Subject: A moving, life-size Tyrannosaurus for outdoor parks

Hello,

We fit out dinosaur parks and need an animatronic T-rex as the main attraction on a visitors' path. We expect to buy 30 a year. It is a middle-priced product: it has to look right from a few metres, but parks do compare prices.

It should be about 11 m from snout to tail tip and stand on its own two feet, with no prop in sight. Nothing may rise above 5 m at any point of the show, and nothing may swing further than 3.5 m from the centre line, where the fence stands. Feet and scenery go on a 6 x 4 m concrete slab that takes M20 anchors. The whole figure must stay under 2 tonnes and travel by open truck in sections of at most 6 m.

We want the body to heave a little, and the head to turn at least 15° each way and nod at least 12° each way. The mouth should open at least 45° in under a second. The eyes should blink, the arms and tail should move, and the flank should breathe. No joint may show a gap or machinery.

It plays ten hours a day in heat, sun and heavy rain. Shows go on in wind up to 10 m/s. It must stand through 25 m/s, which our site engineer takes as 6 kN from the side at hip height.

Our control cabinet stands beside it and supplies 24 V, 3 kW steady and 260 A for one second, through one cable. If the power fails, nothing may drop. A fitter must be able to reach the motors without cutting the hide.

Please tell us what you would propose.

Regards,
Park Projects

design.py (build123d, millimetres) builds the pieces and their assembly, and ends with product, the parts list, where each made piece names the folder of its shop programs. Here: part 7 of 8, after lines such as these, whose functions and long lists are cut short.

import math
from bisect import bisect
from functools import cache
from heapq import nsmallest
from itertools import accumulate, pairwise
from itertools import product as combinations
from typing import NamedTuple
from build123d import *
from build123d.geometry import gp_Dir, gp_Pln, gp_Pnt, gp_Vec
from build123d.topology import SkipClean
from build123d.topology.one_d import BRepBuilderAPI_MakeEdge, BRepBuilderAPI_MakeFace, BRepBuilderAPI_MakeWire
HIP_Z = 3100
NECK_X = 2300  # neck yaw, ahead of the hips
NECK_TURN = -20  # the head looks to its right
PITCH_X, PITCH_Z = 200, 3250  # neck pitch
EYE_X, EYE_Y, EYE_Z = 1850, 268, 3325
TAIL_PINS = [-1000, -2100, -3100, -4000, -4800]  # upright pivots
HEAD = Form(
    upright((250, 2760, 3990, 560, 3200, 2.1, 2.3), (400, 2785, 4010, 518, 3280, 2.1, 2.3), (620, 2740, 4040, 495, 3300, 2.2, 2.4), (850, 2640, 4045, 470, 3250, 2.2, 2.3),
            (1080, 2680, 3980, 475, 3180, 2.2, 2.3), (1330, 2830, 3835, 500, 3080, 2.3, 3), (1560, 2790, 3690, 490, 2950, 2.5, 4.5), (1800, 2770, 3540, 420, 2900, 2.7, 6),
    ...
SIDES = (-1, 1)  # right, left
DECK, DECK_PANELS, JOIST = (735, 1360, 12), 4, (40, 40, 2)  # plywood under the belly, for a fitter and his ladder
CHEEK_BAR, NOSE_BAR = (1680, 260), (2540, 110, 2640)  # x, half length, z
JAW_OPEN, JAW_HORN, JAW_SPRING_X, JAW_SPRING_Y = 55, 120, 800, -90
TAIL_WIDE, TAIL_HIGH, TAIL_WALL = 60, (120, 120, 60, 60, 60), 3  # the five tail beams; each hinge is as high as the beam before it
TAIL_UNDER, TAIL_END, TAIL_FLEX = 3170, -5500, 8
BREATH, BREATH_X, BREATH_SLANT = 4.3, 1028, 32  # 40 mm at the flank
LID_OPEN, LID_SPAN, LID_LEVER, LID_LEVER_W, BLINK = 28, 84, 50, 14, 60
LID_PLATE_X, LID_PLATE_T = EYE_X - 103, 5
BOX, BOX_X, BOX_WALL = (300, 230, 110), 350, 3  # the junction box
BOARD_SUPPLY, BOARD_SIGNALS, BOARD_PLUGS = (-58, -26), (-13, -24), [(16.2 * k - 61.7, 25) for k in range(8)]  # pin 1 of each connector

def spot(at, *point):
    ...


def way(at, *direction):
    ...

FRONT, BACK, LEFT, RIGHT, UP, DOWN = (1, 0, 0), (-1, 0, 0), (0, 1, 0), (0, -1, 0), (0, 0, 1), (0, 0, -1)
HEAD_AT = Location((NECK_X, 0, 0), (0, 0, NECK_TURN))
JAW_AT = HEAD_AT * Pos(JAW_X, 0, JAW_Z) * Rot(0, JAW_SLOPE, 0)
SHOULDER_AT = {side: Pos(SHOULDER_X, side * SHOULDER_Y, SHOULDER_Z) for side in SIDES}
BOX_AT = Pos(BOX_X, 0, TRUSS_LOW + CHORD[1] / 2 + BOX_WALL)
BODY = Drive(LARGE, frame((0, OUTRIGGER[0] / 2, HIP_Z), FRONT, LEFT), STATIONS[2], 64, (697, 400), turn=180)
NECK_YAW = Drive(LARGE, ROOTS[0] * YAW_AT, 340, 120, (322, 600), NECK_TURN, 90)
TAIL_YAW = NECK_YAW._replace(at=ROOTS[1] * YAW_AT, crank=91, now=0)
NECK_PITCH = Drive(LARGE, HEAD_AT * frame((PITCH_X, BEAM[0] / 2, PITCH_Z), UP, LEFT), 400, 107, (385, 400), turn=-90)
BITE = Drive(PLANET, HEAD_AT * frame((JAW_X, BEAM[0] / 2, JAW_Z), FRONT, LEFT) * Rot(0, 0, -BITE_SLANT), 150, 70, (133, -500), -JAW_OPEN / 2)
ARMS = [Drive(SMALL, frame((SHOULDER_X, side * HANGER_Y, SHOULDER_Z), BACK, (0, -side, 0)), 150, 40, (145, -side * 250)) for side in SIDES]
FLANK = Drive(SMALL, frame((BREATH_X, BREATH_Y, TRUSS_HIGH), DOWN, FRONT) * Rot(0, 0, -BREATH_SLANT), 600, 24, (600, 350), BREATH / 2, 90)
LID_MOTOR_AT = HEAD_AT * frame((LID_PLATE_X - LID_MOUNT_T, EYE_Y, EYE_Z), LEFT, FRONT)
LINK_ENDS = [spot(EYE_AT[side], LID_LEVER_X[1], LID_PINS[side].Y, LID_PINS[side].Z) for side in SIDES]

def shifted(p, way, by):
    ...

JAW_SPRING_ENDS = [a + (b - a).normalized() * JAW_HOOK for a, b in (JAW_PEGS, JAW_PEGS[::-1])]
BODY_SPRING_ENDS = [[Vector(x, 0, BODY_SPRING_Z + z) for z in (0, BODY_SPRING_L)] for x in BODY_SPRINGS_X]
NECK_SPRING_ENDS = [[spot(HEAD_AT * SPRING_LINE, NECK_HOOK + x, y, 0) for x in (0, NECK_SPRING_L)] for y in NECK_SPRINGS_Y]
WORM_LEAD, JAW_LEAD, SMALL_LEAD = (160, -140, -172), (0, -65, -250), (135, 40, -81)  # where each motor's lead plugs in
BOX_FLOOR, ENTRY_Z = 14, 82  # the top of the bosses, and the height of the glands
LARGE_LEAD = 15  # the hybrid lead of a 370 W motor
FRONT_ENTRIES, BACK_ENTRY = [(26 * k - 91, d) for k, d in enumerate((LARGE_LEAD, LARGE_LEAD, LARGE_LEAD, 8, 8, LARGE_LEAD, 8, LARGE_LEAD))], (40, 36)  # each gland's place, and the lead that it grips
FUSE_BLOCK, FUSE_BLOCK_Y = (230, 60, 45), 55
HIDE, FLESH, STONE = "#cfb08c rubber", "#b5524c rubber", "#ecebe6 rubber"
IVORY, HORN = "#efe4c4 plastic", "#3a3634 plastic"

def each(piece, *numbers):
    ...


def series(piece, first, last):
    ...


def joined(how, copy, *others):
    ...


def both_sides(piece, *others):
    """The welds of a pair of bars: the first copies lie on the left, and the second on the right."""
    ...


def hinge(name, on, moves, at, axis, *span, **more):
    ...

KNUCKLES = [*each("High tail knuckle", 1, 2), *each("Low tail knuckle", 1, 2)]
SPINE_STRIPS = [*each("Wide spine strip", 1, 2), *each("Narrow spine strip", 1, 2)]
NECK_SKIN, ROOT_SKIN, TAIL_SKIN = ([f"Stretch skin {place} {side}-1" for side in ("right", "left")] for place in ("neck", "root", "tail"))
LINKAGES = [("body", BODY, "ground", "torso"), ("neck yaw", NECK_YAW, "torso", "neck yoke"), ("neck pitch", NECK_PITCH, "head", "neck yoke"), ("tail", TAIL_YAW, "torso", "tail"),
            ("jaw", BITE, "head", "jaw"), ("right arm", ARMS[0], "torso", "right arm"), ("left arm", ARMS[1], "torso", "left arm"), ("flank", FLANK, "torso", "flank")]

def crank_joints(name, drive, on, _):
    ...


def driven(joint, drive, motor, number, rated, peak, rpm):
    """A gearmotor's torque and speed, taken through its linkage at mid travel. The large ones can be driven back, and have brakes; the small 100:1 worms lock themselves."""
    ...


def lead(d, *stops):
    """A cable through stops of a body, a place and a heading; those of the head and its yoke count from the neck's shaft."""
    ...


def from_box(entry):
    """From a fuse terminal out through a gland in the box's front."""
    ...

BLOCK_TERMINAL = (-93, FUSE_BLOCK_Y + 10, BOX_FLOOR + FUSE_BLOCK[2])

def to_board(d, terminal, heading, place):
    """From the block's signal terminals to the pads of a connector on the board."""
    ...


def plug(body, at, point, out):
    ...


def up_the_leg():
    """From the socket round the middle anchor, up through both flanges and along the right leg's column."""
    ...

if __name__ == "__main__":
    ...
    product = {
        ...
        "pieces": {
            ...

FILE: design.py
            "Encoder board": {"folder": "encoder_board", "material": "FR4", "finish": "green"},
            "Fuse block": {"bought": "fused distribution block, nine separate circuits of 32 V 70 A each, 10 mm2 terminals, with returns, brake and signal terminals", "material": "PA6", "finish": "grey plastic", "grams": 620},
            "Board screw": {"bought": "ISO4762 M3x8"},
            "Junction lid": {"bought": "junction box IP65, 300 x 230 x 113, with cable glands and clip-on lid", "material": "PC", "finish": "clear", "grams": 270},
            "Right eyelid": {"folder": "right_eyelid", "material": "ASA", "finish": HIDE},
            "Left eyelid": {"folder": "left_eyelid", "material": "ASA", "finish": HIDE},
            "Lid link": {"folder": "lid_link", "material": "acetal (POM)", "finish": "white plastic"},
            "Link screw": {"bought": "ISO4762 M4x16"},
            "Link nut": {"bought": "ISO4032 M4"},
            "Link washer": {"bought": "ISO7089 M4"},
            "Eye": {"folder": "eye", "material": "resin", "finish": "#d2551e plastic"},
            "Plinth apron": {"folder": "plinth_apron", "material": "foam", "finish": STONE},
            "Socket cover": {"folder": "socket_cover", "material": "foam", "finish": STONE},
            "Anchor cover": {"folder": "anchor_cover", "material": "foam", "finish": STONE},
            "Plinth rock right half": {"folder": "plinth_rock_right_half", "material": "foam", "finish": STONE},
            "Plinth rock left half": {"folder": "plinth_rock_left_half", "material": "foam", "finish": STONE},
            "Throat": {"folder": "throat", "material": "foam", "finish": FLESH},
            "Right jaw skin": {"folder": "right_jaw_skin", "material": "foam", "finish": HIDE},
            "Left jaw skin": {"folder": "left_jaw_skin", "material": "foam", "finish": HIDE},
            "Tongue": {"folder": "tongue", "material": "foam", "finish": FLESH},
            "Palate": {"folder": "palate", "material": "foam", "finish": FLESH},
            "Lower tooth": {"folder": "lower_tooth", "material": "foam", "finish": IVORY},
            "Right head skin": {"folder": "right_head_skin", "material": "foam", "finish": HIDE},
            "Left head skin": {"folder": "left_head_skin", "material": "foam", "finish": HIDE},
            "Right tail skin 5": {"folder": "right_tail_skin_5", "material": "foam", "finish": HIDE},
            "Left tail skin 5": {"folder": "left_tail_skin_5", "material": "foam", "finish": HIDE},
            "Right tail skin 4": {"folder": "right_tail_skin_4", "material": "foam", "finish": HIDE},
            "Left tail skin 4": {"folder": "left_tail_skin_4", "material": "foam", "finish": HIDE},
            "Right tail skin 3": {"folder": "right_tail_skin_3", "material": "foam", "finish": HIDE},
            "Left tail skin 3": {"folder": "left_tail_skin_3", "material": "foam", "finish": HIDE},
            "Right tail skin 2": {"folder": "right_tail_skin_2", "material": "foam", "finish": HIDE},
            "Left tail skin 2": {"folder": "left_tail_skin_2", "material": "foam", "finish": HIDE},
            "Right tail skin 1": {"folder": "right_tail_skin_1", "material": "foam", "finish": HIDE},
            "Left tail skin 1": {"folder": "left_tail_skin_1", "material": "foam", "finish": HIDE},
            "Flank cushion": {"folder": "flank_cushion", "material": "foam", "finish": "#e6dfb8 rubber"},
            "Right torso skin": {"folder": "right_torso_skin", "material": "foam", "finish": HIDE},
            "Left torso skin": {"folder": "left_torso_skin", "material": "foam", "finish": HIDE},
            "Right arm inner skin": {"folder": "right_arm_inner_skin", "material": "foam", "finish": HIDE},
            "Right arm outer skin": {"folder": "right_arm_outer_skin", "material": "foam", "finish": HIDE},
            "Left arm inner skin": {"folder": "left_arm_inner_skin", "material": "foam", "finish": HIDE},
            "Left arm outer skin": {"folder": "left_arm_outer_skin", "material": "foam", "finish": HIDE},
            "Right leg inner skin": {"folder": "right_leg_inner_skin", "material": "foam", "finish": HIDE},
            "Right leg outer skin": {"folder": "right_leg_outer_skin", "material": "foam", "finish": HIDE},
            "Left leg inner skin": {"folder": "left_leg_inner_skin", "material": "foam", "finish": HIDE},
            "Left leg outer skin": {"folder": "left_leg_outer_skin", "material": "foam", "finish": HIDE},
            "Right toes": {"folder": "right_toes", "material": "foam", "finish": HIDE},
            "Left toes": {"folder": "left_toes", "material": "foam", "finish": HIDE},
            "Belly hatch": {"folder": "belly_hatch", "material": "foam", "finish": HIDE},
            "Skull hatch": {"folder": "skull_hatch", "material": "foam", "finish": HIDE},
            "Torso hatch": {"folder": "torso_hatch", "material": "foam", "finish": HIDE},
            "Stretch skin neck right": {"folder": "stretch_skin_neck_right", "material": "rubber", "finish": HIDE},
            "Stretch skin neck left": {"folder": "stretch_skin_neck_left", "material": "rubber", "finish": HIDE},
            "Stretch skin root right": {"folder": "stretch_skin_root_right", "material": "fabric", "finish": HIDE},
            "Stretch skin root left": {"folder": "stretch_skin_root_left", "material": "fabric", "finish": HIDE},
            "Stretch skin tail right": {"folder": "stretch_skin_tail_right", "material": "fabric", "finish": HIDE},
            "Stretch skin tail left": {"folder": "stretch_skin_tail_left", "material": "fabric", "finish": HIDE},
            "Finger": {"folder": "finger", "material": "foam", "finish": HIDE},
            "Long tooth": {"folder": "long_tooth", "material": "foam", "finish": IVORY},
            "Short tooth": {"folder": "short_tooth", "material": "foam", "finish": IVORY},
            "Hand claw": {"folder": "hand_claw", "material": "foam", "finish": IVORY},
            "Toe claw": {"folder": "toe_claw", "material": "foam", "finish": HORN},
            "Dewclaw": {"folder": "dewclaw", "material": "foam", "finish": HORN},
            "Back spike": {"folder": "back_spike", "material": "foam", "finish": HORN},
            "Neck spike": {"folder": "neck_spike", "material": "foam", "finish": HORN},
            "Tail spike": {"folder": "tail_spike", "material": "foam", "finish": HORN},
        },
        "bodies": {
            "ground": [*each("Base rail", 1, 2)],
            "torso": [*series("Truss chord", 1, 4), *series("Truss post", 1, 10), *series("Spring post", 1, 4), *each("Spring bridge", 1, 2), *series("Truss tie", 1, 5),
                *each("Rear diagonal", 1, 2), *series("Front diagonal", 1, 6), "Hip beam-1", *each("Shoulder hanger", 1, 2), *each("Hip cheek", 1, 2),
                *each("Hip journal", 1, 2), *series("Bearing shelf", 1, 4), *each("Yaw motor plate", 1, 2), "Body lug foot-1", "Body lug-1", *series("Lifting eye", 1, 4), "Box tray-1",
                *series("Bearing pad", 1, 3), *each("Arm motor plate", 1, 2), "Flank motor plate-1", *each("Torso rib 1", 1, 2), *each("Torso rib 2", 1, 2),
                *each("Torso rib 3", 1, 2), *each("Torso rib 4", 1, 2), *each("Torso rib 5", 1, 2), *each("Hip bearing inner ring", 1, 2),
                *series("Pivot bearing housing", 1, 4), *series("Pivot bearing outer ring", 1, 4), *series("Small bearing housing", 1, 6),
                *series("Small bearing outer ring", 1, 6), *each("Yaw gearmotor", 1, 2), *series("Small gearmotor", 1, 3),
                *each("Large motor bolt", 5, 6, 7, 8, 13, 14, 15, 16), *series("Small motor bolt", 1, 12), "Large rod end ball-2", *each("Home sensor", 2, 4, 6, 7, 8),
                *each("Sensor screw", 2, 4, 6, 7, 8), *series("Pivot bolt", 1, 8), *series("Pad washer", 1, 12), *series("Pad bolt", 1, 12), *each("Body eye bolt", 1, 2),
                *series("Body eye nut", 1, 4), "Junction box-1", *series("Box screw", 1, 4), "Encoder board-1", "Fuse block-1", *series("Board screw", 1, 6), "Junction lid-1",
                "Right torso skin-1", "Left torso skin-1", "Belly hatch-1", "Torso hatch-1", *series("Back spike", 1, 7), "Large crank pin-2", "Pin washer-2",
                "Large pin bolt-2", *each("Hip rib 1", 1, 2), *each("Hip rib 2", 1, 2), *each("Hip rib 3", 1, 2), *each("Hip rib 4", 1, 2), *each("Torso hoop 1", 1, 2),
                *each("Torso hoop 2", 1, 2), *each("Torso hoop 3", 1, 2), *each("Torso hoop 4", 1, 2), *each("Torso stringer 1", 1, 2), *each("Torso stringer 2", 1, 2),
                *each("Torso stringer 3", 1, 2), *each("Torso stringer 4", 1, 2), *each("Torso stringer 5", 1, 2)],
            "neck yoke": ["Pivot post-1", "Yaw lever-1", "Post cap-1", *each("Pivot journal", 1, 2), *each("Yoke cheek", 1, 2), *each("Pivot bearing housing", 5, 6),
                *each("Pivot bearing outer ring", 5, 6), *each("Pivot bearing inner ring", 1, 2), *each("Large rod end ball", 4, 6), *series("Pivot bolt", 9, 12),
                "Spring bar-1", *series("Neck spring lug", 1, 4), *each("Large crank pin", 4, 6), *each("Pin washer", 4, 6), *each("Large pin bolt", 4, 6)],
            "tail": ["Pivot post-2", "Yaw lever-2", "Post cap-2", *each("Pivot journal", 3, 4), "Tail beam 1-1", "Tail stay-1", *each("Tail lug", 1, 2), "Wide tail cross-2",
                *each("Tail rib 1", 1, 2), *each("Tail rib 2", 1, 2), *each("Tail rib 3", 1, 2), *each("Tail rib 4", 1, 2), *each("Pivot bearing inner ring", 3, 4),
                "High tail pin-1", "Circlip ring-1", "Wide spine strip-1", *series("Strip sleeve", 5, 8), "Wide strip clamp-2", "Large rod end ball-8",
                *series("Strip bolt", 5, 8), "Right tail skin 1-1", "Left tail skin 1-1", "Large crank pin-8", "Pin washer-8", "Large pin bolt-8",
                *each("Tail stringer 1", 1, 2), *each("Tail stringer 2", 1, 2), *ROOT_SKIN],

            "head": [*each("Pivot journal", 5, 6), "Neck beam-1", "Neck mast-1", "Neck stay-1", "Jaw bridge-1", "Cheek tie-1", "Snout ridge-1", "Right snout tube-1",
                "Left snout tube-1", "Nose tie-1", *each("Trunnion pad", 1, 2), "Pitch motor plate-1", "Jaw motor plate-1", "Sensor post-1", "Beam cap-1",
                *each("Jaw hanger", 1, 2), "Lid plate-1", *series("Lid pin", 1, 3), "Eye stand-1", "Eye bar-1", "Spring peg-1", "Jaw spring lug-1", *each("Head rib 1", 1, 2),
                *each("Head rib 2", 1, 2), *each("Head rib 3", 1, 2), *each("Head rib 4", 1, 2), *each("Head rib 5", 1, 2), *each("Pivot bearing inner ring", 5, 6),
                *each("Jaw bearing housing", 1, 2), *each("Jaw bearing outer ring", 1, 2), "Pitch gearmotor-1", "Jaw gearmotor-1", *series("Large motor bolt", 9, 12),
                *series("Jaw motor bolt", 1, 4), *each("Home sensor", 3, 5), *each("Sensor screw", 3, 5), *series("Jaw bolt", 1, 4), "Jaw spring-1", "Blink gearbox-1",
                "Blink motor-1", *each("Eye", 1, 2), "Palate-1", "Right head skin-1", "Left head skin-1", "Skull hatch-1", *NECK_SKIN, *series("Long tooth", 1, 10),
                *series("Short tooth", 1, 6), *series("Neck spike", 1, 4), "Tension bar-1", *series("Neck eye bolt", 1, 4), *series("Neck eye nut", 1, 8),
                *series("Neck spring", 1, 4), "Blink plug-1", "Blink mount-1", *series("Blink screw", 1, 6), *each("Head rib 6", 1, 2), *each("Head hoop 1", 1, 2),
                *each("Head hoop 2", 1, 2), *each("Head hoop 3", 1, 2), *each("Head hoop 4", 1, 2), *each("Head hoop 5", 1, 2), *each("Head stringer 1", 1, 2),
                *each("Head stringer 2", 1, 2), *each("Head stringer 3", 1, 2), *each("Head stringer 4", 1, 2), *each("Head stringer 5", 1, 2)],
            "jaw": ["Spring peg-2", "Jaw spring lug-2", "Jaw root-1", "Jaw middle tube-1", "Chin tie-1", *each("Jaw side tube", 1, 2), *each("Jaw cap", 1, 2), "Jaw lever-1",
                "Jaw horn-1", "Jaw shaft-1", *each("Jaw rib 1", 1, 2), *each("Jaw rib 2", 1, 2), *each("Jaw bearing inner ring", 1, 2), "Large rod end ball-10", "Throat-1",
                "Right jaw skin-1", "Left jaw skin-1", "Tongue-1", *series("Lower tooth", 1, 14), "Jaw crank pin-2", "Pin washer-10", "Large pin bolt-10",
                *each("Jaw rib 3", 1, 2), *each("Jaw hoop 1", 1, 2), *each("Jaw hoop 2", 1, 2), *each("Jaw hoop 3", 1, 2), *each("Jaw stringer 1", 1, 2),
                *each("Jaw stringer 2", 1, 2)],
            "tail 2": ["Tail beam 2-1", *each("Tail lug", 3, 4), "High tail knuckle-1", *each("Wide tail cross", 1, 4), "Cross packer-1", *each("Tail rib 5", 1, 2),
                *each("Tail rib 6", 1, 2), *each("Tail rib 7", 1, 2), *each("Tail bush", 1, 2), "High tail pin-2", "Circlip ring-2", "Wide spine strip-2",
                *each("Strip sleeve", 1, 2, 3, 4, 13, 14, 15, 16), *each("Wide strip clamp", 1, 4), *each("Strip bolt", 1, 2, 3, 4, 13, 14, 15, 16), "Right tail skin 2-1",
                "Left tail skin 2-1", "High knuckle plate-1", *each("Thrust washer", 1, 2), *each("Tail stringer 3", 1, 2)],
            "tail 3": ["Tail beam 3-1", *each("Tail lug", 5, 6), "High tail knuckle-2", "Wide tail cross-3", "Narrow tail cross-2", "Cross packer-2", *each("Tail rib 8", 1, 2),
                *each("Tail rib 9", 1, 2), *each("Tail rib 10", 1, 2), *each("Tail bush", 3, 4), "Low tail pin-1", "Circlip ring-3", "Narrow spine strip-1",
                *each("Strip sleeve", 9, 10, 11, 12, 19, 20), "Wide strip clamp-3", "Narrow strip clamp-2", *each("Strip bolt", 9, 10, 11, 12, 19, 20), "Right tail skin 3-1",
                "Left tail skin 3-1", "High knuckle plate-2", *each("Thrust washer", 3, 4), *each("Tail stringer 4", 1, 2)],
            "tail 4": ["Tail beam 4-1", *each("Tail lug", 7, 8), "Low tail knuckle-1", *each("Narrow tail cross", 1, 4), "Cross packer-3", *each("Tail rib 11", 1, 2),
                *each("Tail rib 12", 1, 2), *each("Tail bush", 5, 6), "Low tail pin-2", "Circlip ring-4", "Narrow spine strip-2", *each("Strip sleeve", 17, 18, 23, 24),
                *each("Narrow strip clamp", 1, 4), *each("Strip bolt", 17, 18, 23, 24), "Right tail skin 4-1", "Left tail skin 4-1",
                "Low knuckle plate-1", *each("Thrust washer", 5, 6)],
            "tail 5": ["Tail beam 5-1", "Low tail knuckle-2", "Narrow tail cross-3", "Cross packer-4", *each("Tail rib 13", 1, 2), *each("Tail rib 14", 1, 2),
                *each("Tail bush", 7, 8), *each("Strip sleeve", 21, 22), "Narrow strip clamp-3", *each("Strip bolt", 21, 22), "Right tail skin 5-1", "Left tail skin 5-1",
                "Low knuckle plate-2", *each("Thrust washer", 7, 8), *each("Tail rib 15", 1, 2), "Tail tip rod-1",
                *TAIL_SKIN, *series("Tail spike", 1, 15)],
            "right arm": ["Arm shaft-1", "Arm lever-1", "Arm hub-1", "Arm tube-1", *each("Small bearing inner ring", 1, 2), "Small spacer-2", "Small pin bolt-2",
                "Small rod end ball-2", "Cross bolt-1", "Cross nut-1", "Right arm inner skin-1", "Right arm outer skin-1", *each("Finger", 1, 2), *each("Hand claw", 1, 2)],
            "left arm": ["Arm shaft-2", "Arm lever-2", "Arm hub-2", "Arm tube-2", *each("Small bearing inner ring", 3, 4), "Small spacer-4", "Small pin bolt-4",
                "Small rod end ball-4", "Cross bolt-2", "Cross nut-2", "Left arm inner skin-1", "Left arm outer skin-1", *each("Finger", 3, 4), *each("Hand claw", 3, 4)],
            "flank": ["Flank shaft-1", "Flank lever-1", "Flank paddle-1", *each("Small bearing inner ring", 5, 6), "Small spacer-6", "Small pin bolt-6", "Small rod end ball-6",
                "Flank cushion-1"],
            "body crank": ["Body gearmotor shaft-1", "Body crank-1", "Large crank shaft-1", "Large key-1", "Large end washer-1", "Large end bolt-1", "Large rod end ball-1",
                "Large crank pin-1", "Pin washer-1", "Large pin bolt-1"],
            "neck yaw crank": ["Yaw gearmotor shaft-1", "Yaw crank-1", "Large crank shaft-2", "Large key-2", "Large end washer-2", "Large end bolt-2", "Large rod end ball-3",
                "Large crank pin-3", "Pin washer-3", "Large pin bolt-3"],
            "tail crank": ["Yaw gearmotor shaft-2", "Tail crank-1", "Large crank shaft-4", "Large key-4", "Large end washer-4", "Large end bolt-4", "Large rod end ball-7",
                "Large crank pin-7", "Pin washer-7", "Large pin bolt-7"],
            "neck pitch crank": ["Pitch gearmotor shaft-1", "Pitch crank-1", "Large crank shaft-3", "Large key-3", "Large end washer-3", "Large end bolt-3",
                "Large rod end ball-5", "Large crank pin-5", "Pin washer-5", "Large pin bolt-5"],
            "jaw crank": ["Jaw gearmotor shaft-1", "Jaw crank-1", "Jaw hub-1", "Jaw key-1", "Large end washer-5", "Large end bolt-5", "Large rod end ball-9", "Jaw crank pin-1",
                "Pin washer-9", "Large pin bolt-9"],
            "right arm crank": ["Small gearmotor shaft-1", "Arm crank-1", "Small crank shaft-1", "Small key-1", "Small spacer-1", "Small pin bolt-1", "Small end washer-1",
                "Small end bolt-1", "Small rod end ball-1"],
            "left arm crank": ["Small gearmotor shaft-2", "Arm crank-2", "Small crank shaft-2", "Small key-2", "Small spacer-3", "Small pin bolt-3", "Small end washer-2",
                "Small end bolt-2", "Small rod end ball-3"],
            "flank crank": ["Small gearmotor shaft-3", "Flank crank-1", "Small crank shaft-3", "Small key-3", "Small spacer-5", "Small pin bolt-5", "Small end washer-3",
                "Small end bolt-3", "Small rod end ball-5"],
            "body rod": ["Short stud-1", *each("Large jam nut", 1, 2), *each("Large rod end body", 1, 2)],
            "neck pitch rod": ["Short stud-2", *each("Large jam nut", 5, 6), *each("Large rod end body", 5, 6)],
            "neck yaw rod": ["Long stud-1", *each("Large jam nut", 3, 4), *each("Large rod end body", 3, 4)],
            "tail rod": ["Long stud-2", *each("Large jam nut", 7, 8), *each("Large rod end body", 7, 8)],
            "jaw rod": ["Jaw stud-1", *each("Large jam nut", 9, 10), *each("Large rod end body", 9, 10)],
            "right arm rod": ["Arm stud-1", *each("Small jam nut", 1, 2), *each("Small rod end body", 1, 2)],
            "left arm rod": ["Arm stud-2", *each("Small jam nut", 3, 4), *each("Small rod end body", 3, 4)],
            "flank rod": ["Flank stud-1", *each("Small jam nut", 5, 6), *each("Small rod end body", 5, 6)],
            "right lid": ["Right eyelid-1", "Link screw-1", "Link nut-1", "Link sleeve-1", *each("Link washer", 1, 3)],
            "left lid": ["Left eyelid-1", "Link screw-2", "Link nut-2", "Blink shaft-1", "Link sleeve-2", *each("Link washer", 2, 4)],
            "lid link": ["Lid link-1"],
        },
        # The welds are MIG fillets. A rib's stand-offs are welded to its own bow too, which a join can't name
        # The foam is bonded with contact adhesive, and the eyes with epoxy. Every screw in metal, and each plain nut, has medium thread-locker.
        # The stretch skins are glued to the foam at both ends, and to each other along ridge and keel. A zip in the throat's seam opens the neck to the fitter
        # Journals and tail pins sit in medium retaining compound, which a puller breaks. Each inner ring's own two grub screws lock it too, and aren't drawn
        "joins": [
            *joined("weld", "Base end-1", "Base rail-1"),
            *joined("weld", "Base rail-2", "Base end-1"),
            *joined("weld", "Base end-2", *each("Base rail", 1, 2)),
            *joined("weld", "Base tie-1", *each("Base rail", 1, 2)),
            *joined("weld", "Base tie-2", *each("Base rail", 1, 2)),
            *joined("weld", "Pedestal-1", "Base rail-1", "Base tie-1"),
            *joined("weld", "Pedestal-2", "Base rail-2", "Base tie-2"),
            *joined("weld", "Anchor plate-1", "Base end-1"),
            *joined("weld", "Anchor plate-2", "Base end-1"),
            *joined("weld", "Anchor plate-3", "Base end-2"),
            *joined("weld", "Anchor plate-4", "Base end-2"),
            *joined("weld", "Anchor plate-5", "Base rail-1"),
            *joined("weld", "Anchor plate-6", "Base rail-2"),
            *joined("weld", "Anchor plate-7", "Base rail-1"),
            *joined("weld", "Anchor plate-8", "Base rail-2"),
            *joined("weld", "Foot plate-1", "Pedestal-1"),
            *joined("weld", "Foot plate-2", "Pedestal-2"),
            *joined("weld", "Foot pilot-1", "Foot plate-1"),
            *joined("weld", "Foot pilot-2", "Foot plate-2"),
            *joined("weld", "Socket bracket-1", "Base rail-1"),
            *joined("weld", "Base rail-1", *series("Deck joist", 1, 3)),
            *joined("weld", "Base rail-2", *series("Deck joist", 1, 3)),
            *joined("glue", "Deck panel-1", "Base tie-2", "Deck joist-1"),
            *joined("glue", "Deck panel-2", "Deck joist-1", "Base tie-1"),
            *joined("glue", "Deck panel-3", "Base tie-1", "Deck joist-2"),
            *joined("glue", "Deck panel-4", *each("Deck joist", 2, 3)),
            *joined("glue", "Plinth apron-1", *series("Deck panel", 1, DECK_PANELS)),
            # The anchor covers are pushed into the apron; the socket cover and the halves of each rock lie on it, so that anchors, socket and foot bolts can be reached
            *joined("press", "Plinth apron-1", *series("Anchor cover", 1, 8)),
            *(["Socket cover-1", on, "rests"] for on in ("Plinth apron-1", "Deck panel-1")),
            *([half, "Plinth apron-1", "rests"] for half in (*each("Plinth rock right half", 1, 2), *each("Plinth rock left half", 1, 2))),
            *joined("weld", "Right shin column-1", "Right foot column-1"),
            *joined("weld", "Right thigh column-1", "Right shin column-1"),
            *joined("weld", "Pelvis beam-1", "Right thigh column-1"),
            *joined("weld", "Left thigh column-1", "Pelvis beam-1"),
            *joined("weld", "Left shin column-1", "Left thigh column-1"),
            *joined("weld", "Left foot column-1", "Left shin column-1"),
            *joined("weld", "Front outrigger-1", "Pelvis beam-1"),
            *joined("weld", "Rear outrigger-1", "Pelvis beam-1"),
            *joined("weld", "Leg flange-1", "Right foot column-1"),
            *joined("weld", "Leg flange-2", "Left foot column-1"),
            *joined("weld", "Pelvis cap-1", "Pelvis beam-1"),
            *joined("weld", "Pelvis cap-2", "Pelvis beam-1"),
            *joined("weld", "Pelvis gusset-1", "Right thigh column-1", "Pelvis beam-1"),
            *joined("weld", "Pelvis gusset-2", "Left thigh column-1", "Pelvis beam-1"),
            *joined("weld", "Hip pad-1", "Pelvis beam-1"),
            *joined("weld", "Hip pad-2", "Pelvis beam-1"),
            *joined("weld", "Body motor plate-1", "Front outrigger-1"),
            *joined("weld", "Right leg rib 1-1", "Right foot column-1"),
            *joined("weld", "Right leg rib 2-1", "Right foot column-1"),
            *joined("weld", "Right leg rib 3-1", "Right shin column-1"),
            *joined("weld", "Right leg rib 4-1", "Right shin column-1"),
            *joined("weld", "Right leg rib 5-1", "Right shin column-1"),
            *joined("weld", "Right leg rib 6-1", "Right shin column-1"),
            *joined("weld", "Right leg rib 7-1", "Right shin column-1"),
            *joined("weld", "Right leg rib 8-1", "Right shin column-1"),
            *joined("weld", "Left leg rib 1-1", "Left foot column-1"),
            *joined("weld", "Left leg rib 2-1", "Left foot column-1"),
            *joined("weld", "Left leg rib 3-1", "Left shin column-1"),
            *joined("weld", "Left leg rib 4-1", "Left shin column-1"),
            *joined("weld", "Left leg rib 5-1", "Left shin column-1"),
            *joined("weld", "Left leg rib 6-1", "Left shin column-1"),
            *joined("weld", "Left leg rib 7-1", "Left shin column-1"),
            *joined("weld", "Left leg rib 8-1", "Left shin column-1"),
            *joined("weld", "Outrigger cap-1", "Rear outrigger-1"),
            *joined("weld", "Spring saddle-1", "Rear outrigger-1", *each("Body spring lug", 1, 2)),
            *joined("weld", "Truss post-1", "Truss chord-1"),
            *joined("weld", "Truss chord-3", "Truss post-1"),
            *joined("weld", "Spring post-2", "Truss chord-3"),
            *joined("weld", "Spring bridge-1", "Spring post-2"),
            *joined("weld", "Spring post-1", "Spring bridge-1"),
            *joined("weld", "Truss chord-4", "Spring post-1"),
            *joined("weld", "Truss post-2", "Truss chord-4"),
            *joined("weld", "Truss chord-2", "Truss post-2"),
            *joined("weld", "Truss post-3", *each("Truss chord", 1, 3)),
            *joined("weld", "Truss post-4", *each("Truss chord", 2, 4)),
            *joined("weld", "Truss post-5", *each("Truss chord", 1, 3)),
            *joined("weld", "Truss post-6", *each("Truss chord", 2, 4)),
            *joined("weld", "Truss post-7", *each("Truss chord", 1, 3)),
            *joined("weld", "Truss post-8", *each("Truss chord", 2, 4)),
            *joined("weld", "Truss post-9", *each("Truss chord", 1, 3)),
            *joined("weld", "Truss post-10", *each("Truss chord", 2, 4)),
            *joined("weld", "Spring post-3", "Truss chord-4"),
            *joined("weld", "Spring post-4", "Truss chord-3"),
            *joined("weld", "Spring bridge-2", *each("Spring post", 3, 4)),
            *joined("weld", "Truss tie-1", *each("Truss chord", 1, 2)),
            *joined("weld", "Truss tie-2", *each("Truss chord", 1, 2)),
            *joined("weld", "Truss tie-3", *each("Truss chord", 3, 4)),
            *joined("weld", "Truss tie-4", *each("Truss chord", 3, 4)),
            *joined("weld", "Truss tie-5", *each("Truss chord", 3, 4)),
            *joined("weld", "Rear diagonal-1", *each("Truss post", 1, 3)),
            *joined("weld", "Rear diagonal-2", *each("Truss post", 2, 4)),
            *joined("weld", "Front diagonal-1", *each("Truss post", 3, 5)),
            *joined("weld", "Front diagonal-2", *each("Truss post", 4, 6)),
            *joined("weld", "Front diagonal-3", *each("Truss post", 5, 7)),
            *joined("weld", "Front diagonal-4", *each("Truss post", 6, 8)),
            *joined("weld", "Front diagonal-5", *each("Truss post", 7, 9)),
            *joined("weld", "Front diagonal-6", *each("Truss post", 8, 10)),
            *joined("weld", "Hip beam-1", *each("Truss chord", 1, 2)),
            *joined("weld", "Shoulder hanger-1", "Truss chord-1"),
            *joined("weld", "Shoulder hanger-2", "Truss chord-2"),
            *joined("weld", "Hip cheek-1", "Truss chord-1", "Hip beam-1"),
            *joined("weld", "Hip cheek-2", "Truss chord-2", "Hip beam-1"),
            *joined("weld", "Hip journal-1", "Hip cheek-1"),
            *joined("weld", "Hip journal-2", "Hip cheek-2"),
            *joined("weld", "Bearing shelf-1", *each("Truss chord", 1, 2)),
            *joined("weld", "Bearing shelf-2", *each("Truss chord", 3, 4)),
            *joined("weld", "Bearing shelf-3", *each("Truss chord", 1, 2)),
            *joined("weld", "Bearing shelf-4", *each("Truss chord", 3, 4)),
            *joined("weld", "Yaw motor plate-1", *each("Truss chord", 1, 2)),
            *joined("weld", "Yaw motor plate-2", *each("Truss chord", 1, 2)),
            *joined("weld", "Body lug foot-1", "Body lug-1", "Truss tie-1"),
            *joined("weld", "Lifting eye-1", "Truss chord-3"),
            *joined("weld", "Lifting eye-2", "Truss chord-4"),
            *joined("weld", "Lifting eye-3", "Truss chord-3"),
            *joined("weld", "Lifting eye-4", "Truss chord-4"),
            *joined("weld", "Box tray-1", *each("Truss chord", 1, 2)),
            *joined("weld", "Bearing pad-1", "Shoulder hanger-1"),
            *joined("weld", "Bearing pad-2", "Shoulder hanger-2"),
            *joined("weld", "Bearing pad-3", "Truss chord-3"),
            *joined("weld", "Arm motor plate-1", "Shoulder hanger-1"),
            *joined("weld", "Arm motor plate-2", "Shoulder hanger-2"),
            *joined("weld", "Flank motor plate-1", *each("Truss chord", 1, 2)),
            *joined("weld", "Torso rib 1-1", *each("Truss chord", 2, 4)),
            *joined("weld", "Torso rib 1-2", *each("Truss chord", 1, 3)),
            *joined("weld", "Torso rib 2-1", *each("Truss chord", 2, 4)),
            *joined("weld", "Torso rib 2-2", *each("Truss chord", 1, 3)),
            *joined("weld", "Torso rib 3-1", *each("Truss chord", 2, 4)),
            *joined("weld", "Torso rib 3-2", *each("Truss chord", 1, 3)),
            *joined("weld", "Torso rib 4-1", *each("Truss chord", 2, 4)),
            *joined("weld", "Torso rib 4-2", *each("Truss chord", 1, 3)),
            *joined("weld", "Torso rib 5-1", *each("Truss chord", 2, 4)),
            *joined("weld", "Torso rib 5-2", *each("Truss chord", 1, 3)),
            *joined("glue", "Hip bearing inner ring-1", "Hip journal-1"),
            *joined("glue", "Hip bearing inner ring-2", "Hip journal-2"),
            *joined("weld", "Yaw lever-1", "Pivot post-1"),
            *joined("weld", "Post cap-1", "Pivot post-1"),
            *joined("weld", "Pivot journal-1", "Yaw lever-1"),
            *joined("weld", "Pivot journal-2", "Post cap-1"),
            *joined("weld", "Yoke cheek-1", "Pivot post-1"),
            *joined("weld", "Yoke cheek-2", "Pivot post-1"),
            *joined("weld", "Spring bar-1", *each("Yoke cheek", 1, 2)),
            *joined("glue", "Pivot bearing inner ring-1", "Pivot journal-1"),
            *joined("glue", "Pivot bearing inner ring-2", "Pivot journal-2"),
            *joined("weld", "Nose tie-1", "Snout ridge-1"),
            *joined("weld", "Head rib 4-2", "Snout ridge-1"),
            *joined("weld", "Head rib 5-2", "Snout ridge-1"),
            *joined("weld", "Right snout tube-1", "Nose tie-1"),
            *joined("weld", "Head rib 3-1", "Snout ridge-1"),
            *joined("weld", "Head rib 4-1", "Snout ridge-1"),
            *joined("weld", "Head rib 5-1", "Snout ridge-1"),
            *joined("weld", "Left snout tube-1", "Nose tie-1"),
            *joined("weld", "Head rib 3-2", "Snout ridge-1"),
            *joined("weld", "Cheek tie-1", "Right snout tube-1", "Left snout tube-1"),
            *joined("weld", "Neck beam-1", "Cheek tie-1"),
            *joined("weld", "Trunnion pad-1", "Neck beam-1"),
            *joined("weld", "Pivot journal-5", "Trunnion pad-1"),
            *joined("weld", "Trunnion pad-2", "Neck beam-1"),
            *joined("weld", "Pivot journal-6", "Trunnion pad-2"),
            *joined("weld", "Neck mast-1", "Neck beam-1"),
            *joined("weld", "Tension bar-1", "Neck mast-1"),
            *joined("weld", "Neck stay-1", "Neck beam-1", "Neck mast-1"),
            *joined("weld", "Jaw bridge-1", "Neck beam-1"),
            *joined("weld", "Pitch motor plate-1", "Neck beam-1"),
            *joined("weld", "Jaw motor plate-1", "Neck beam-1"),
            *joined("weld", "Sensor post-1", "Jaw motor plate-1"),
            *joined("weld", "Beam cap-1", "Neck beam-1", "Snout ridge-1"),
            *joined("weld", "Jaw hanger-1", "Jaw bridge-1"),
            *joined("weld", "Jaw hanger-2", "Jaw bridge-1"),
            *joined("weld", "Lid plate-1", "Neck beam-1"),
            *joined("weld", "Lid pin-1", "Lid plate-1"),
            *joined("weld", "Lid pin-2", "Lid plate-1"),
            *joined("weld", "Lid pin-3", "Lid plate-1"),
            *joined("weld", "Eye stand-1", "Neck beam-1"),
            *joined("weld", "Eye bar-1", "Eye stand-1"),
            *joined("weld", "Spring peg-1", "Neck beam-1"),
            *joined("weld", "Head rib 1-1", "Neck beam-1"),
            *joined("weld", "Head rib 1-2", "Neck beam-1"),
            *joined("weld", "Head rib 2-1", "Neck beam-1"),
            *joined("weld", "Head rib 2-2", "Neck beam-1"),
            *joined("weld", "Neck spring lug-2", "Spring bar-1"),
            *joined("weld", "Neck spring lug-1", "Spring bar-1"),
            *joined("weld", "Neck spring lug-3", "Spring bar-1"),
            *joined("weld", "Neck spring lug-4", "Spring bar-1"),
            *joined("weld", "Jaw spring lug-1", "Spring peg-1"),
            *joined("glue", "Pivot bearing inner ring-5", "Pivot journal-5"),
            *joined("glue", "Pivot bearing inner ring-6", "Pivot journal-6"),
            *joined("weld", "Jaw horn-1", "Spring peg-2"),
            *joined("weld", "Jaw root-1", "Jaw horn-1"),
            *joined("weld", "Jaw middle tube-1", "Jaw root-1"),
            *joined("weld", "Jaw lever-1", "Jaw root-1"),
            *joined("weld", "Jaw rib 1-1", "Jaw middle tube-1"),
            *joined("weld", "Jaw rib 2-1", "Jaw middle tube-1"),
            *joined("weld", "Jaw side tube-1", "Jaw root-1"),
            *joined("weld", "Jaw rib 1-2", "Jaw middle tube-1"),
            *joined("weld", "Jaw rib 2-2", "Jaw middle tube-1"),
            *joined("weld", "Jaw side tube-2", "Jaw root-1"),
            *joined("weld", "Chin tie-1", "Jaw middle tube-1", *each("Jaw side tube", 1, 2)),
            *joined("weld", "Jaw cap-1", "Jaw root-1"),
            *joined("weld", "Jaw cap-2", "Jaw root-1"),
            *joined("weld", "Jaw shaft-1", *each("Jaw cap", 1, 2)),
            *joined("weld", "Jaw spring lug-2", "Spring peg-2"),
            *joined("glue", "Jaw bearing inner ring-1", "Jaw shaft-1"),
            *joined("glue", "Jaw bearing inner ring-2", "Jaw shaft-1"),
            *joined("weld", "Yaw lever-2", "Pivot post-2"),
            *joined("weld", "Post cap-2", "Pivot post-2"),
            *joined("weld", "Pivot journal-3", "Yaw lever-2"),
            *joined("weld", "Pivot journal-4", "Post cap-2"),
            *joined("weld", "Tail beam 1-1", "Pivot post-2", "Yaw lever-2"),
            *joined("weld", "Tail stay-1", "Pivot post-2", "Tail beam 1-1"),
            *joined("weld", "Tail lug-1", "Tail beam 1-1"),
            *joined("weld", "Tail lug-2", "Tail beam 1-1"),
            *joined("weld", "Wide tail cross-2", "Tail lug-1"),
            *joined("weld", "Tail rib 1-1", "Tail beam 1-1"),
            *joined("weld", "Tail rib 1-2", "Tail beam 1-1"),
            *joined("weld", "Tail rib 2-1", "Tail beam 1-1"),
            *joined("weld", "Tail rib 2-2", "Tail beam 1-1"),
            *joined("weld", "Tail rib 3-1", "Tail beam 1-1"),
            *joined("weld", "Tail rib 3-2", "Tail beam 1-1"),
            *joined("weld", "Tail rib 4-1", "Tail beam 1-1"),
            *joined("weld", "Tail rib 4-2", "Tail beam 1-1"),
            *joined("glue", "Pivot bearing inner ring-3", "Pivot journal-3"),
            *joined("glue", "Pivot bearing inner ring-4", "Pivot journal-4"),
            *joined("weld", "Tail lug-3", "Tail beam 2-1"),
            *joined("weld", "Tail lug-4", "Tail beam 2-1"),
            *joined("weld", "High knuckle plate-1", "Tail beam 2-1", "High tail knuckle-1"),
            *joined("weld", "Cross packer-1", "Tail beam 2-1"),
            *joined("weld", "Wide tail cross-1", "Cross packer-1"),
            *joined("weld", "Wide tail cross-4", "Tail lug-3"),
            *joined("weld", "Tail rib 5-1", "Tail beam 2-1"),
            *joined("weld", "Tail rib 5-2", "Tail beam 2-1"),
            *joined("weld", "Tail rib 6-1", "Tail beam 2-1"),
            *joined("weld", "Tail rib 6-2", "Tail beam 2-1"),
            *joined("weld", "Tail rib 7-1", "Tail beam 2-1"),
            *joined("weld", "Tail rib 7-2", "Tail beam 2-1"),
            *joined("press", "Tail bush-1", "High tail knuckle-1"),
            *joined("press", "Tail bush-2", "High tail knuckle-1"),
            *joined("glue", "High tail pin-1", *each("Tail lug", 1, 2)),
            *joined("snap", "Circlip ring-1", "High tail pin-1"),
            *joined("weld", "Tail lug-5", "Tail beam 3-1"),
            *joined("weld", "Tail lug-6", "Tail beam 3-1"),
            *joined("weld", "High knuckle plate-2", "Tail beam 3-1", "High tail knuckle-2"),
            *joined("weld", "Cross packer-2", "Tail beam 3-1"),
            *joined("weld", "Wide tail cross-3", "Cross packer-2"),
            *joined("weld", "Narrow tail cross-2", "Tail lug-5"),
            *joined("weld", "Tail rib 8-1", "Tail beam 3-1"),
            *joined("weld", "Tail rib 8-2", "Tail beam 3-1"),
            *joined("weld", "Tail rib 9-1", "Tail beam 3-1"),
            *joined("weld", "Tail rib 9-2", "Tail beam 3-1"),
            *joined("weld", "Tail rib 10-1", "Tail beam 3-1"),
            *joined("weld", "Tail rib 10-2", "Tail beam 3-1"),
            *joined("press", "Tail bush-3", "High tail knuckle-2"),
            *joined("press", "Tail bush-4", "High tail knuckle-2"),
            *joined("glue", "High tail pin-2", *each("Tail lug", 3, 4)),
            *joined("snap", "Circlip ring-2", "High tail pin-2"),
            *joined("weld", "Tail lug-7", "Tail beam 4-1"),
            *joined("weld", "Tail lug-8", "Tail beam 4-1"),
            *joined("weld", "Low knuckle plate-1", "Tail beam 4-1", "Low tail knuckle-1"),
            *joined("weld", "Cross packer-3", "Tail beam 4-1"),
            *joined("weld", "Narrow tail cross-1", "Cross packer-3"),
            *joined("weld", "Narrow tail cross-4", "Tail lug-7"),
            *joined("weld", "Tail rib 11-1", "Tail beam 4-1"),
            *joined("weld", "Tail rib 11-2", "Tail beam 4-1"),
            *joined("weld", "Tail rib 12-1", "Tail beam 4-1"),
            *joined("weld", "Tail rib 12-2", "Tail beam 4-1"),
            *joined("press", "Tail bush-5", "Low tail knuckle-1"),
            *joined("press", "Tail bush-6", "Low tail knuckle-1"),
            *joined("glue", "Low tail pin-1", *each("Tail lug", 5, 6)),
            *joined("snap", "Circlip ring-3", "Low tail pin-1"),
            *joined("weld", "Low knuckle plate-2", "Tail beam 5-1", "Low tail knuckle-2"),
            *joined("weld", "Cross packer-4", "Tail beam 5-1"),
            *joined("weld", "Narrow tail cross-3", "Cross packer-4"),
            *joined("weld", "Tail rib 13-1", "Tail beam 5-1"),
            *joined("weld", "Tail rib 13-2", "Tail beam 5-1"),
            *joined("weld", "Tail rib 14-1", "Tail beam 5-1"),
            *joined("weld", "Tail rib 14-2", "Tail beam 5-1"),
            *joined("press", "Tail bush-7", "Low tail knuckle-2"),
            *joined("press", "Tail bush-8", "Low tail knuckle-2"),
            *joined("glue", "Low tail pin-2", *each("Tail lug", 7, 8)),
            *joined("snap", "Circlip ring-4", "Low tail pin-2"),
            *joined("weld", "Right thigh arm-1", "Pelvis cap-1", "Thigh mast-1"),
            *joined("weld", "Right shin column-1", "Right thigh rib 1-1"),
            *joined("weld", "Thigh mast-1", *(f"Right thigh rib {k}-1" for k in range(2, 7))),
            *joined("weld", "Left thigh arm-1", "Pelvis cap-2", "Thigh mast-2"),
            *joined("weld", "Left shin column-1", "Left thigh rib 1-1", "Left thigh rib 2-1"),
            *joined("weld", "Thigh mast-2", *(f"Left thigh rib {k}-1" for k in range(3, 8))),
            *both_sides("Torso stringer 1", "Torso rib 1", "Torso rib 2", "Torso rib 3", "Torso rib 4", "Torso rib 5", "Torso hoop 1", "Torso hoop 2", "Torso hoop 3",
                        "Hip rib 1", "Hip rib 2", "Hip rib 3"),
            *both_sides("Torso stringer 2", "Torso rib 1", "Torso rib 2", "Torso rib 3", "Torso rib 4", "Torso rib 5", "Torso hoop 1", "Torso hoop 2", "Torso hoop 3",
                        "Hip rib 1", "Hip rib 2", "Hip rib 3"),
            *both_sides("Torso stringer 3", "Torso rib 1", "Torso rib 2", "Torso rib 3", "Torso rib 4", "Torso rib 5", "Torso hoop 1", "Torso hoop 2", "Torso hoop 3"),
            *both_sides("Torso stringer 4", "Torso rib 2", "Torso rib 3", "Torso rib 4", "Torso rib 5", "Torso hoop 2"),
            *both_sides("Torso stringer 5", "Torso rib 1", "Torso rib 2", "Torso rib 3", "Torso rib 4", "Torso rib 5", "Torso hoop 1", "Torso hoop 2",
                        "Torso hoop 4"),
            *both_sides("Head stringer 1", "Head rib 1", "Head rib 6", "Head hoop 1", "Head hoop 3", "Head hoop 4", "Head rib 2"),
            *both_sides("Head stringer 2", "Head rib 1", "Head rib 6", "Head hoop 1", "Head hoop 3", "Head hoop 4"),
            *both_sides("Head stringer 3", "Head rib 1", "Head rib 6", "Head hoop 2"),
            *both_sides("Head stringer 4", "Head rib 3", "Head rib 4", "Head rib 5", "Head hoop 5"),
            *both_sides("Head stringer 5", "Head rib 3", "Head rib 4", "Head rib 5", "Head hoop 5"),
            *both_sides("Jaw stringer 1", "Jaw rib 1", "Jaw rib 2", "Jaw rib 3", "Jaw hoop 1", "Jaw hoop 2", "Jaw hoop 3"),
            *both_sides("Jaw stringer 2", "Jaw rib 1", "Jaw rib 2", "Jaw rib 3", "Jaw hoop 1", "Jaw hoop 2", "Jaw hoop 3"),
            *both_sides("Tail stringer 1", "Tail rib 1", "Tail rib 2", "Tail rib 3", "Tail rib 4"),
            *both_sides("Tail stringer 2", "Tail rib 1", "Tail rib 2", "Tail rib 3", "Tail rib 4"),
            *both_sides("Tail stringer 3", "Tail rib 5", "Tail rib 6", "Tail rib 7"),
            *both_sides("Tail stringer 4", "Tail rib 8", "Tail rib 9", "Tail rib 10"),
            *joined("weld", "Truss chord-4", "Hip rib 1-1", "Hip rib 2-1", "Hip rib 3-1"),
            *joined("weld", "Truss chord-2", "Hip rib 4-1"),
            *joined("weld", "Truss chord-3", "Hip rib 1-2", "Hip rib 2-2", "Hip rib 3-2"),
            *joined("weld", "Truss chord-1", "Hip rib 4-2"),
            *joined("weld", "Neck beam-1", *each("Head rib 6", 1, 2)),
            *joined("weld", "Jaw middle tube-1", *each("Jaw rib 3", 1, 2)),
            *joined("weld", "Tail beam 5-1", *each("Tail rib 15", 1, 2), "Tail tip rod-1"),
            *joined("weld", "Arm lever-1", "Arm shaft-1"),
            *joined("glue", "Small bearing inner ring-1", "Arm shaft-1"),
            *joined("glue", "Small bearing inner ring-2", "Arm shaft-1"),
            *joined("weld", "Arm lever-2", "Arm shaft-2"),
            *joined("glue", "Small bearing inner ring-3", "Arm shaft-2"),
            *joined("glue", "Small bearing inner ring-4", "Arm shaft-2"),
            *joined("weld", "Flank lever-1", "Flank shaft-1"),
            *joined("weld", "Flank paddle-1", "Flank lever-1"),
            *joined("glue", "Small bearing inner ring-5", "Flank shaft-1"),
            *joined("glue", "Small bearing inner ring-6", "Flank shaft-1"),
            *joined("weld", "Arm tube-1", "Arm hub-1"),
            *joined("weld", "Arm tube-2", "Arm hub-2"),
            *joined("weld", "Large crank shaft-1", "Body crank-1"),
            *joined("weld", "Large crank shaft-2", "Yaw crank-1"),
            *joined("weld", "Large crank shaft-3", "Pitch crank-1"),
            *joined("weld", "Large crank shaft-4", "Tail crank-1"),
            *joined("weld", "Jaw hub-1", "Jaw crank-1"),
            *joined("weld", "Large crank pin-1", "Body crank-1"),
            *joined("weld", "Large crank pin-2", "Body lug-1"),
            *joined("weld", "Large crank pin-3", "Yaw crank-1"),
            *joined("weld", "Large crank pin-4", "Yaw lever-1"),
            *joined("weld", "Large crank pin-5", "Pitch crank-1"),
            *joined("weld", "Large crank pin-6", "Yoke cheek-2"),
            *joined("weld", "Large crank pin-7", "Tail crank-1"),
            *joined("weld", "Large crank pin-8", "Yaw lever-2"),
            *joined("weld", "Jaw crank pin-1", "Jaw crank-1"),
            *joined("weld", "Jaw crank pin-2", "Jaw lever-1"),
            *joined("weld", "Small crank shaft-1", "Arm crank-1"),
            *joined("weld", "Small crank shaft-2", "Arm crank-2"),
            *joined("weld", "Small crank shaft-3", "Flank crank-1"),
            *joined("press", "Left eyelid-1", "Blink shaft-1"),
            *joined("glue", "Eye-1", "Eye bar-1"),
            *joined("glue", "Eye-2", "Eye bar-1"),
            *joined("glue", "Right jaw skin-1", "Jaw rib 1-2", "Jaw rib 2-2", "Throat-1"),
            *joined("glue", "Left jaw skin-1", "Jaw rib 1-1", "Jaw rib 2-1", "Throat-1", "Right jaw skin-1"),
            *joined("glue", "Tongue-1", "Right jaw skin-1", "Left jaw skin-1"),
            *joined("glue", "Lower tooth-1", "Right jaw skin-1"),
            *joined("glue", "Lower tooth-2", "Right jaw skin-1"),
            *joined("glue", "Lower tooth-3", "Right jaw skin-1"),
            *joined("glue", "Lower tooth-4", "Right jaw skin-1"),
            *joined("glue", "Lower tooth-5", "Right jaw skin-1"),
            *joined("glue", "Lower tooth-6", "Right jaw skin-1"),
            *joined("glue", "Lower tooth-7", "Right jaw skin-1"),
            *joined("glue", "Lower tooth-8", "Left jaw skin-1"),
            *joined("glue", "Lower tooth-9", "Left jaw skin-1"),
            *joined("glue", "Lower tooth-10", "Left jaw skin-1"),
            *joined("glue", "Lower tooth-11", "Left jaw skin-1"),
            *joined("glue", "Lower tooth-12", "Left jaw skin-1"),
            *joined("glue", "Lower tooth-13", "Left jaw skin-1"),
            *joined("glue", "Lower tooth-14", "Left jaw skin-1"),
            *joined("glue", "Right head skin-1", "Head rib 1-2", "Head rib 2-2", "Head rib 3-2", "Head rib 4-2", "Head rib 5-2", "Palate-1"),
            *joined("glue", "Left head skin-1", "Head rib 1-1", "Head rib 2-1", "Head rib 3-1", "Head rib 4-1", "Head rib 5-1", "Palate-1", "Right head skin-1"),
            *joined("glue", "Right tail skin 5-1", "Tail rib 13-2", "Tail rib 14-2"),
            *joined("glue", "Left tail skin 5-1", "Tail rib 13-1", "Tail rib 14-1", "Right tail skin 5-1"),
            *joined("glue", "Right tail skin 4-1", "Tail rib 11-2", "Tail rib 12-2"),
            *joined("glue", "Left tail skin 4-1", "Tail rib 11-1", "Tail rib 12-1", "Right tail skin 4-1"),
            *joined("glue", "Right tail skin 3-1", "Tail rib 8-2", "Tail rib 9-2", "Tail rib 10-2"),
            *joined("glue", "Left tail skin 3-1", "Tail rib 8-1", "Tail rib 9-1", "Tail rib 10-1", "Right tail skin 3-1"),
            *joined("glue", "Right tail skin 2-1", "Tail rib 5-2", "Tail rib 6-2", "Tail rib 7-2"),
            *joined("glue", "Left tail skin 2-1", "Tail rib 5-1", "Tail rib 6-1", "Tail rib 7-1", "Right tail skin 2-1"),
            *joined("glue", "Right tail skin 1-1", "Tail rib 1-2", "Tail rib 2-2", "Tail rib 3-2", "Tail rib 4-2"),
            *joined("glue", "Left tail skin 1-1", "Tail rib 1-1", "Tail rib 2-1", "Tail rib 3-1", "Tail rib 4-1", "Right tail skin 1-1"),
            *joined("glue", "Flank cushion-1", "Flank paddle-1"),
            *joined("glue", "Right torso skin-1", "Torso rib 1-2", "Torso rib 2-2", "Torso rib 3-2", "Torso rib 4-2", "Torso rib 5-2"),
            *joined("glue", "Left torso skin-1", "Torso rib 1-1", "Torso rib 2-1", "Torso rib 3-1", "Torso rib 4-1", "Torso rib 5-1", "Right torso skin-1"),
            *joined("glue", "Right torso skin-1", "Hip rib 1-2", "Hip rib 2-2", "Hip rib 3-2", "Hip rib 4-2", "Torso hoop 1-2", "Torso hoop 2-2", "Torso hoop 3-2",
                    "Torso hoop 4-2"),
            *joined("glue", "Right head skin-1", "Head hoop 3-2", "Head hoop 4-2", "Head hoop 5-2"),
            *joined("glue", "Right jaw skin-1", "Jaw rib 3-2", "Jaw hoop 1-2", "Jaw hoop 2-2", "Jaw hoop 3-2"),
            *joined("glue", "Right tail skin 5-1", "Tail rib 15-2", "Tail tip rod-1"),
            *joined("glue", "Left torso skin-1", "Hip rib 1-1", "Hip rib 2-1", "Hip rib 3-1", "Hip rib 4-1", "Torso hoop 1-1", "Torso hoop 2-1", "Torso hoop 3-1",
                    "Torso hoop 4-1"),
            *joined("glue", "Left head skin-1", "Head hoop 3-1", "Head hoop 4-1", "Head hoop 5-1"),
            *joined("glue", "Left jaw skin-1", "Jaw rib 3-1", "Jaw hoop 1-1", "Jaw hoop 2-1", "Jaw hoop 3-1"),
            *joined("glue", "Left tail skin 5-1", "Tail rib 15-1", "Tail tip rod-1"),
            *joined("glue", "Right arm inner skin-1", "Arm tube-1"),
            *joined("glue", "Right arm outer skin-1", "Arm tube-1", "Right arm inner skin-1"),
            *joined("glue", "Left arm inner skin-1", "Arm tube-2"),
            *joined("glue", "Left arm outer skin-1", "Arm tube-2", "Left arm inner skin-1"),
            *joined("glue", "Right leg inner skin-1", "Right leg rib 2-1", "Right leg rib 4-1", "Right leg rib 6-1", "Right leg rib 8-1"),
            *joined("glue", "Right leg outer skin-1", "Right leg rib 1-1", "Right leg rib 3-1", "Right leg rib 5-1", "Right leg rib 7-1", *(f"Right thigh rib {k}-1" for k in range(1, 7)), "Right leg inner skin-1"),
            *joined("glue", "Left leg inner skin-1", "Left leg rib 2-1", "Left leg rib 4-1", "Left leg rib 6-1", "Left leg rib 8-1"),
            *joined("glue", "Left leg outer skin-1", "Left leg rib 1-1", "Left leg rib 3-1", "Left leg rib 5-1", "Left leg rib 7-1", *(f"Left thigh rib {k}-1" for k in range(1, 8)), "Left leg inner skin-1"),
            *joined("glue", "Right toes-1", "Right leg inner skin-1", "Right leg outer skin-1"),
            *joined("glue", "Left toes-1", "Left leg inner skin-1", "Left leg outer skin-1"),
            *joined("glue", "Belly hatch-1", "Right torso skin-1", "Left torso skin-1"),
            *joined("press", "Skull hatch-1", "Left head skin-1"),
            *joined("press", "Torso hatch-1", "Left torso skin-1"),
            *joined("glue", NECK_SKIN[0], "Right torso skin-1", "Right head skin-1"),
            *joined("glue", NECK_SKIN[1], "Left torso skin-1", "Left head skin-1", NECK_SKIN[0]),
            *joined("glue", ROOT_SKIN[0], "Right torso skin-1", "Right tail skin 1-1"),
            *joined("glue", ROOT_SKIN[1], "Left torso skin-1", "Left tail skin 1-1", ROOT_SKIN[0]),
            *joined("glue", TAIL_SKIN[0], "Right tail skin 1-1", "Right tail skin 5-1"),
            *joined("glue", TAIL_SKIN[1], "Left tail skin 1-1", "Left tail skin 5-1", TAIL_SKIN[0]),
            *joined("glue", "Finger-1", "Right arm outer skin-1"),
            *joined("glue", "Finger-2", "Right arm inner skin-1"),
            *joined("glue", "Finger-3", "Left arm inner skin-1"),
            *joined("glue", "Finger-4", "Left arm outer skin-1"),
            *joined("glue", "Long tooth-1", "Right head skin-1"),
            *joined("glue", "Long tooth-2", "Right head skin-1"),
            *joined("glue", "Long tooth-3", "Right head skin-1"),
            *joined("glue", "Long tooth-4", "Right head skin-1"),
            *joined("glue", "Long tooth-5", "Right head skin-1"),
            *joined("glue", "Long tooth-6", "Left head skin-1"),
            *joined("glue", "Long tooth-7", "Left head skin-1"),
            *joined("glue", "Long tooth-8", "Left head skin-1"),
            *joined("glue", "Long tooth-9", "Left head skin-1"),
            *joined("glue", "Long tooth-10", "Left head skin-1"),
            *joined("glue", "Short tooth-1", "Right head skin-1"),
            *joined("glue", "Short tooth-2", "Right head skin-1"),
            *joined("glue", "Short tooth-3", "Right head skin-1"),
            *joined("glue", "Short tooth-4", "Left head skin-1"),
            *joined("glue", "Short tooth-5", "Left head skin-1"),
            *joined("glue", "Short tooth-6", "Left head skin-1"),
            *joined("glue", "Hand claw-1", "Finger-1"),
            *joined("glue", "Hand claw-2", "Finger-2"),
            *joined("glue", "Hand claw-3", "Finger-3"),
            *joined("glue", "Hand claw-4", "Finger-4"),
            *joined("glue", "Toe claw-1", "Right toes-1"),
            *joined("glue", "Toe claw-2", "Right toes-1"),
            *joined("glue", "Toe claw-3", "Right toes-1"),
            *joined("glue", "Toe claw-4", "Left toes-1"),
            *joined("glue", "Toe claw-5", "Left toes-1"),
            *joined("glue", "Toe claw-6", "Left toes-1"),
            *joined("glue", "Dewclaw-1", "Right leg inner skin-1"),
            *joined("glue", "Dewclaw-2", "Left leg inner skin-1"),
            *(join for spine in series("Back spike", 1, 7) for join in joined("glue", spine, "Right torso skin-1", "Left torso skin-1")),
            *(join for spine in series("Neck spike", 1, 3) for join in joined("glue", spine, *NECK_SKIN)),
            *joined("glue", "Neck spike-4", "Right head skin-1", "Left head skin-1"),
            *(join for spine in series("Tail spike", 1, 15) for join in joined("glue", spine, *TAIL_SKIN)),
        ],
        "joints": [
            hinge("body pitch", "ground", "torso", (0, 0, HIP_Z), RIGHT, -5, 5),
            hinge("neck yaw", "torso", "neck yoke", (NECK_X, 0, PITCH_Z), UP, -20 - NECK_TURN, 20 - NECK_TURN),
            hinge("neck pitch", "neck yoke", "head", spot(HEAD_AT, PITCH_X, 0, PITCH_Z), way(HEAD_AT, *RIGHT), -15, 15),
            hinge("jaw", "head", "jaw", JAW_AT.position, way(HEAD_AT, *LEFT), 0, JAW_OPEN),
            hinge("blink", "head", "left lid", LID_MOTOR_AT.position, way(HEAD_AT, *BACK), 0, BLINK),
            hinge("right lid", "head", "right lid", spot(HEAD_AT, LID_PLATE_X, -EYE_Y, EYE_Z), way(HEAD_AT, *FRONT)),
            hinge("lid link", "left lid", "lid link", LINK_ENDS[1], way(HEAD_AT, *FRONT)),
            hinge("right arm", "torso", "right arm", SHOULDER_AT[-1].position, RIGHT, -15, 15),
            hinge("left arm", "torso", "left arm", SHOULDER_AT[1].position, RIGHT, -15, 15),
            hinge("breath", "torso", "flank", FLANK.at.position, BACK, 0, BREATH),
            hinge("tail yaw", "torso", "tail", (TAIL_PINS[0], 0, PITCH_Z), UP, -15, 15),
            *(hinge(f"tail flex {k}", f"tail {k}" if k > 1 else "tail", f"tail {k + 1}", (TAIL_PINS[k], 0, TAIL_UNDER + TAIL_HIGH[k - 1] / 2), UP, -TAIL_FLEX, TAIL_FLEX,
                    flexes=SPINE_STRIPS[k - 1]) for k in range(1, 5)),
            *(joint for linkage in LINKAGES for joint in crank_joints(*linkage)),
        ],
        "stops": [
            *({"joint": f"tail flex {k}", "at": j * TAIL_FLEX, "between": [knuckle, f"Tail beam {k}-1"]} for k, knuckle in enumerate(KNUCKLES, 1) for j in SIDES),
            {"joint": "blink", "at": 0, "between": ["Right eyelid-1", "Lid pin-2"]},
            {"joint": "blink", "at": BLINK, "between": ["Left eyelid-1", "Lid pin-3"]},
        ],
        "slings": [
            *([skin, "torso", "head"] for skin in NECK_SKIN),
            *([skin, "torso", "tail"] for skin in ROOT_SKIN),
            *([skin, "tail", "tail 5"] for skin in TAIL_SKIN),
        ],
        "loops": [
            *({"between": [f"{name} rod", lever], "at": drive.rod_ends()[1].position, "axis": way(drive.at, *UP)} for name, drive, _, lever in LINKAGES),
            {"between": ["lid link", "right lid"], "at": LINK_ENDS[0], "axis": way(HEAD_AT, *FRONT)},
        ],
        # The 370 W motors give 2.5 times their torque for a second. Body, neck and jaw work with their springs; if one breaks, the brakes hold.
        # The yaw drives play in winds to 12 m/s (600 N m on the tail). Above that the controller parks both cranks on a dead centre, where a gale loads the rod and not the gears.
        "drives": [
            driven("body pitch", BODY, "Body gearmotor", 1, 318, 795, 5),
            driven("neck yaw", NECK_YAW, "Yaw gearmotor", 1, 187, 467, 10),
            driven("neck pitch", NECK_PITCH, "Pitch gearmotor", 1, 245, 612, 7.5),
            driven("tail yaw", TAIL_YAW, "Yaw gearmotor", 2, 187, 467, 10),
            driven("jaw", BITE, "Jaw gearmotor", 1, 64, 160, 50),
            driven("right arm", ARMS[0], "Small gearmotor", 1, 17, 30, 15),
            driven("left arm", ARMS[1], "Small gearmotor", 2, 17, 30, 15),
            driven("breath", FLANK, "Small gearmotor", 3, 17, 30, 15),
            {"joint": "blink", "by": ["Blink gearbox-1", "Blink shaft-1"], "rated": 1.8, "peak": 3.6, "speed": 150},
        ],
        "tools": [{"on": "Nose tie-1", "at": spot(HEAD_AT, HEAD.rows[-1][0], 0, NOSE_BAR[2]), "payload_kg": 0}],
        "springs": [
            *({"copy": f"Body spring-{k}", "from": ["ground", a], "to": ["torso", b]} for k, (a, b) in enumerate(BODY_SPRING_ENDS, 1)),
            *({"copy": f"Neck spring-{k}", "from": ["neck yoke", a], "to": ["head", b]} for k, (a, b) in enumerate(NECK_SPRING_ENDS, 1)),
            {"copy": "Jaw spring-1", "from": ["head", JAW_SPRING_ENDS[0]], "to": ["jaw", JAW_SPRING_ENDS[1]]},
        ],

        # Supply: the control box on the ground is a cabinet of its own, on 220 V. Its nine H-bridge drives, the show controller, the infrared sensor, the wind gauge and the speaker stay there.
        #   drive rail: 24 V, 125 A, and 260 A for a second from its buffer battery; all motors together take 106 A rated and 260 A at peak
        #   brake rail: 24 V, 5 A, for five brakes of 0.5 A on outputs 1 to 5; the stop button drops the contactor of both rails, so that the drives are cut and the brakes close
        #   encoder rail: 24 V, 1 A
        # The motion cable (10 x 10 mm2, 18 x 1.5 mm2, 30 x 0.5 mm2; as far as the socket also 10 mm2 of earth) runs up the right leg to the fuse block; short leads take its signal cores on to the encoder board.
        # Each pair has its breaker in the control box: 32 A for 10 mm2, which bears 34 A in the bundle, and 6 A for 1.5 mm2.
        # Each gearmotor has one hybrid lead: two power cores from its fuse, and 5 V, ground, A, B and home from its plug on the board. Its home sensor ends in its terminal box.
        #   body, neck yaw, neck pitch, tail and jaw: drives 1 to 5 of 60 A, 19 A rated and 48 A for a second, 70 A contacts, slow fuses of 25 A, leads of 6 mm2 with two more cores for the brake
        #   right arm, left arm and flank: drives 6 to 8 of 10 A, 3.5 A rated and 6.2 A at peak, 10 A contacts, slow fuses of 5 A, 1 mm2
        #   eyelids: drive 9, which cuts off at 0.6 A when a lid meets its stop, fuse of 2 A, 0.5 mm2; the two cores pass through the jaw's lead and terminal box to the motor's plug
        # The frame is earthed from its own bolt on the socket's bracket.
        "cables": [
            lead(BACK_ENTRY[1], *up_the_leg(), ("torso", spot(BOX_AT, 8 - BOX[0] / 2, BACK_ENTRY[0], ENTRY_Z), FRONT), ("torso", spot(BOX_AT, -60, FUSE_BLOCK_Y + 18, BOX_FLOOR + FUSE_BLOCK[2]), (1, 0.2, -0.5))),
            to_board(4, BLOCK_TERMINAL, (0, -1, 1), BOARD_SUPPLY),
            to_board(6, shifted(BLOCK_TERMINAL, FRONT, 11), (0, -1, 1), BOARD_SIGNALS),
            *(to_board(3, (22 * k - 82, FUSE_BLOCK_Y - 20, BOX_FLOOR + FUSE_BLOCK[2]), (0, -1, 1), place) for k, place in enumerate(BOARD_PLUGS)),
            lead(LARGE_LEAD, *from_box(7), ("torso", (620, 150, 3060), DOWN), ("ground", (480, 160, 2760), DOWN), ("ground", (380, -120, 2560), RIGHT), ("ground", (470, -250, 2560), FRONT),
                 *plug("ground", BODY.motor_at, WORM_LEAD, DOWN)),
            lead(LARGE_LEAD, *from_box(5), ("torso", (1250, 40, 3250), FRONT), ("torso", (1330, 0, 3000), DOWN), ("torso", (1430, 300, 2820), (1, 1.5, 0)), *plug("torso", NECK_YAW.motor_at, WORM_LEAD, DOWN)),
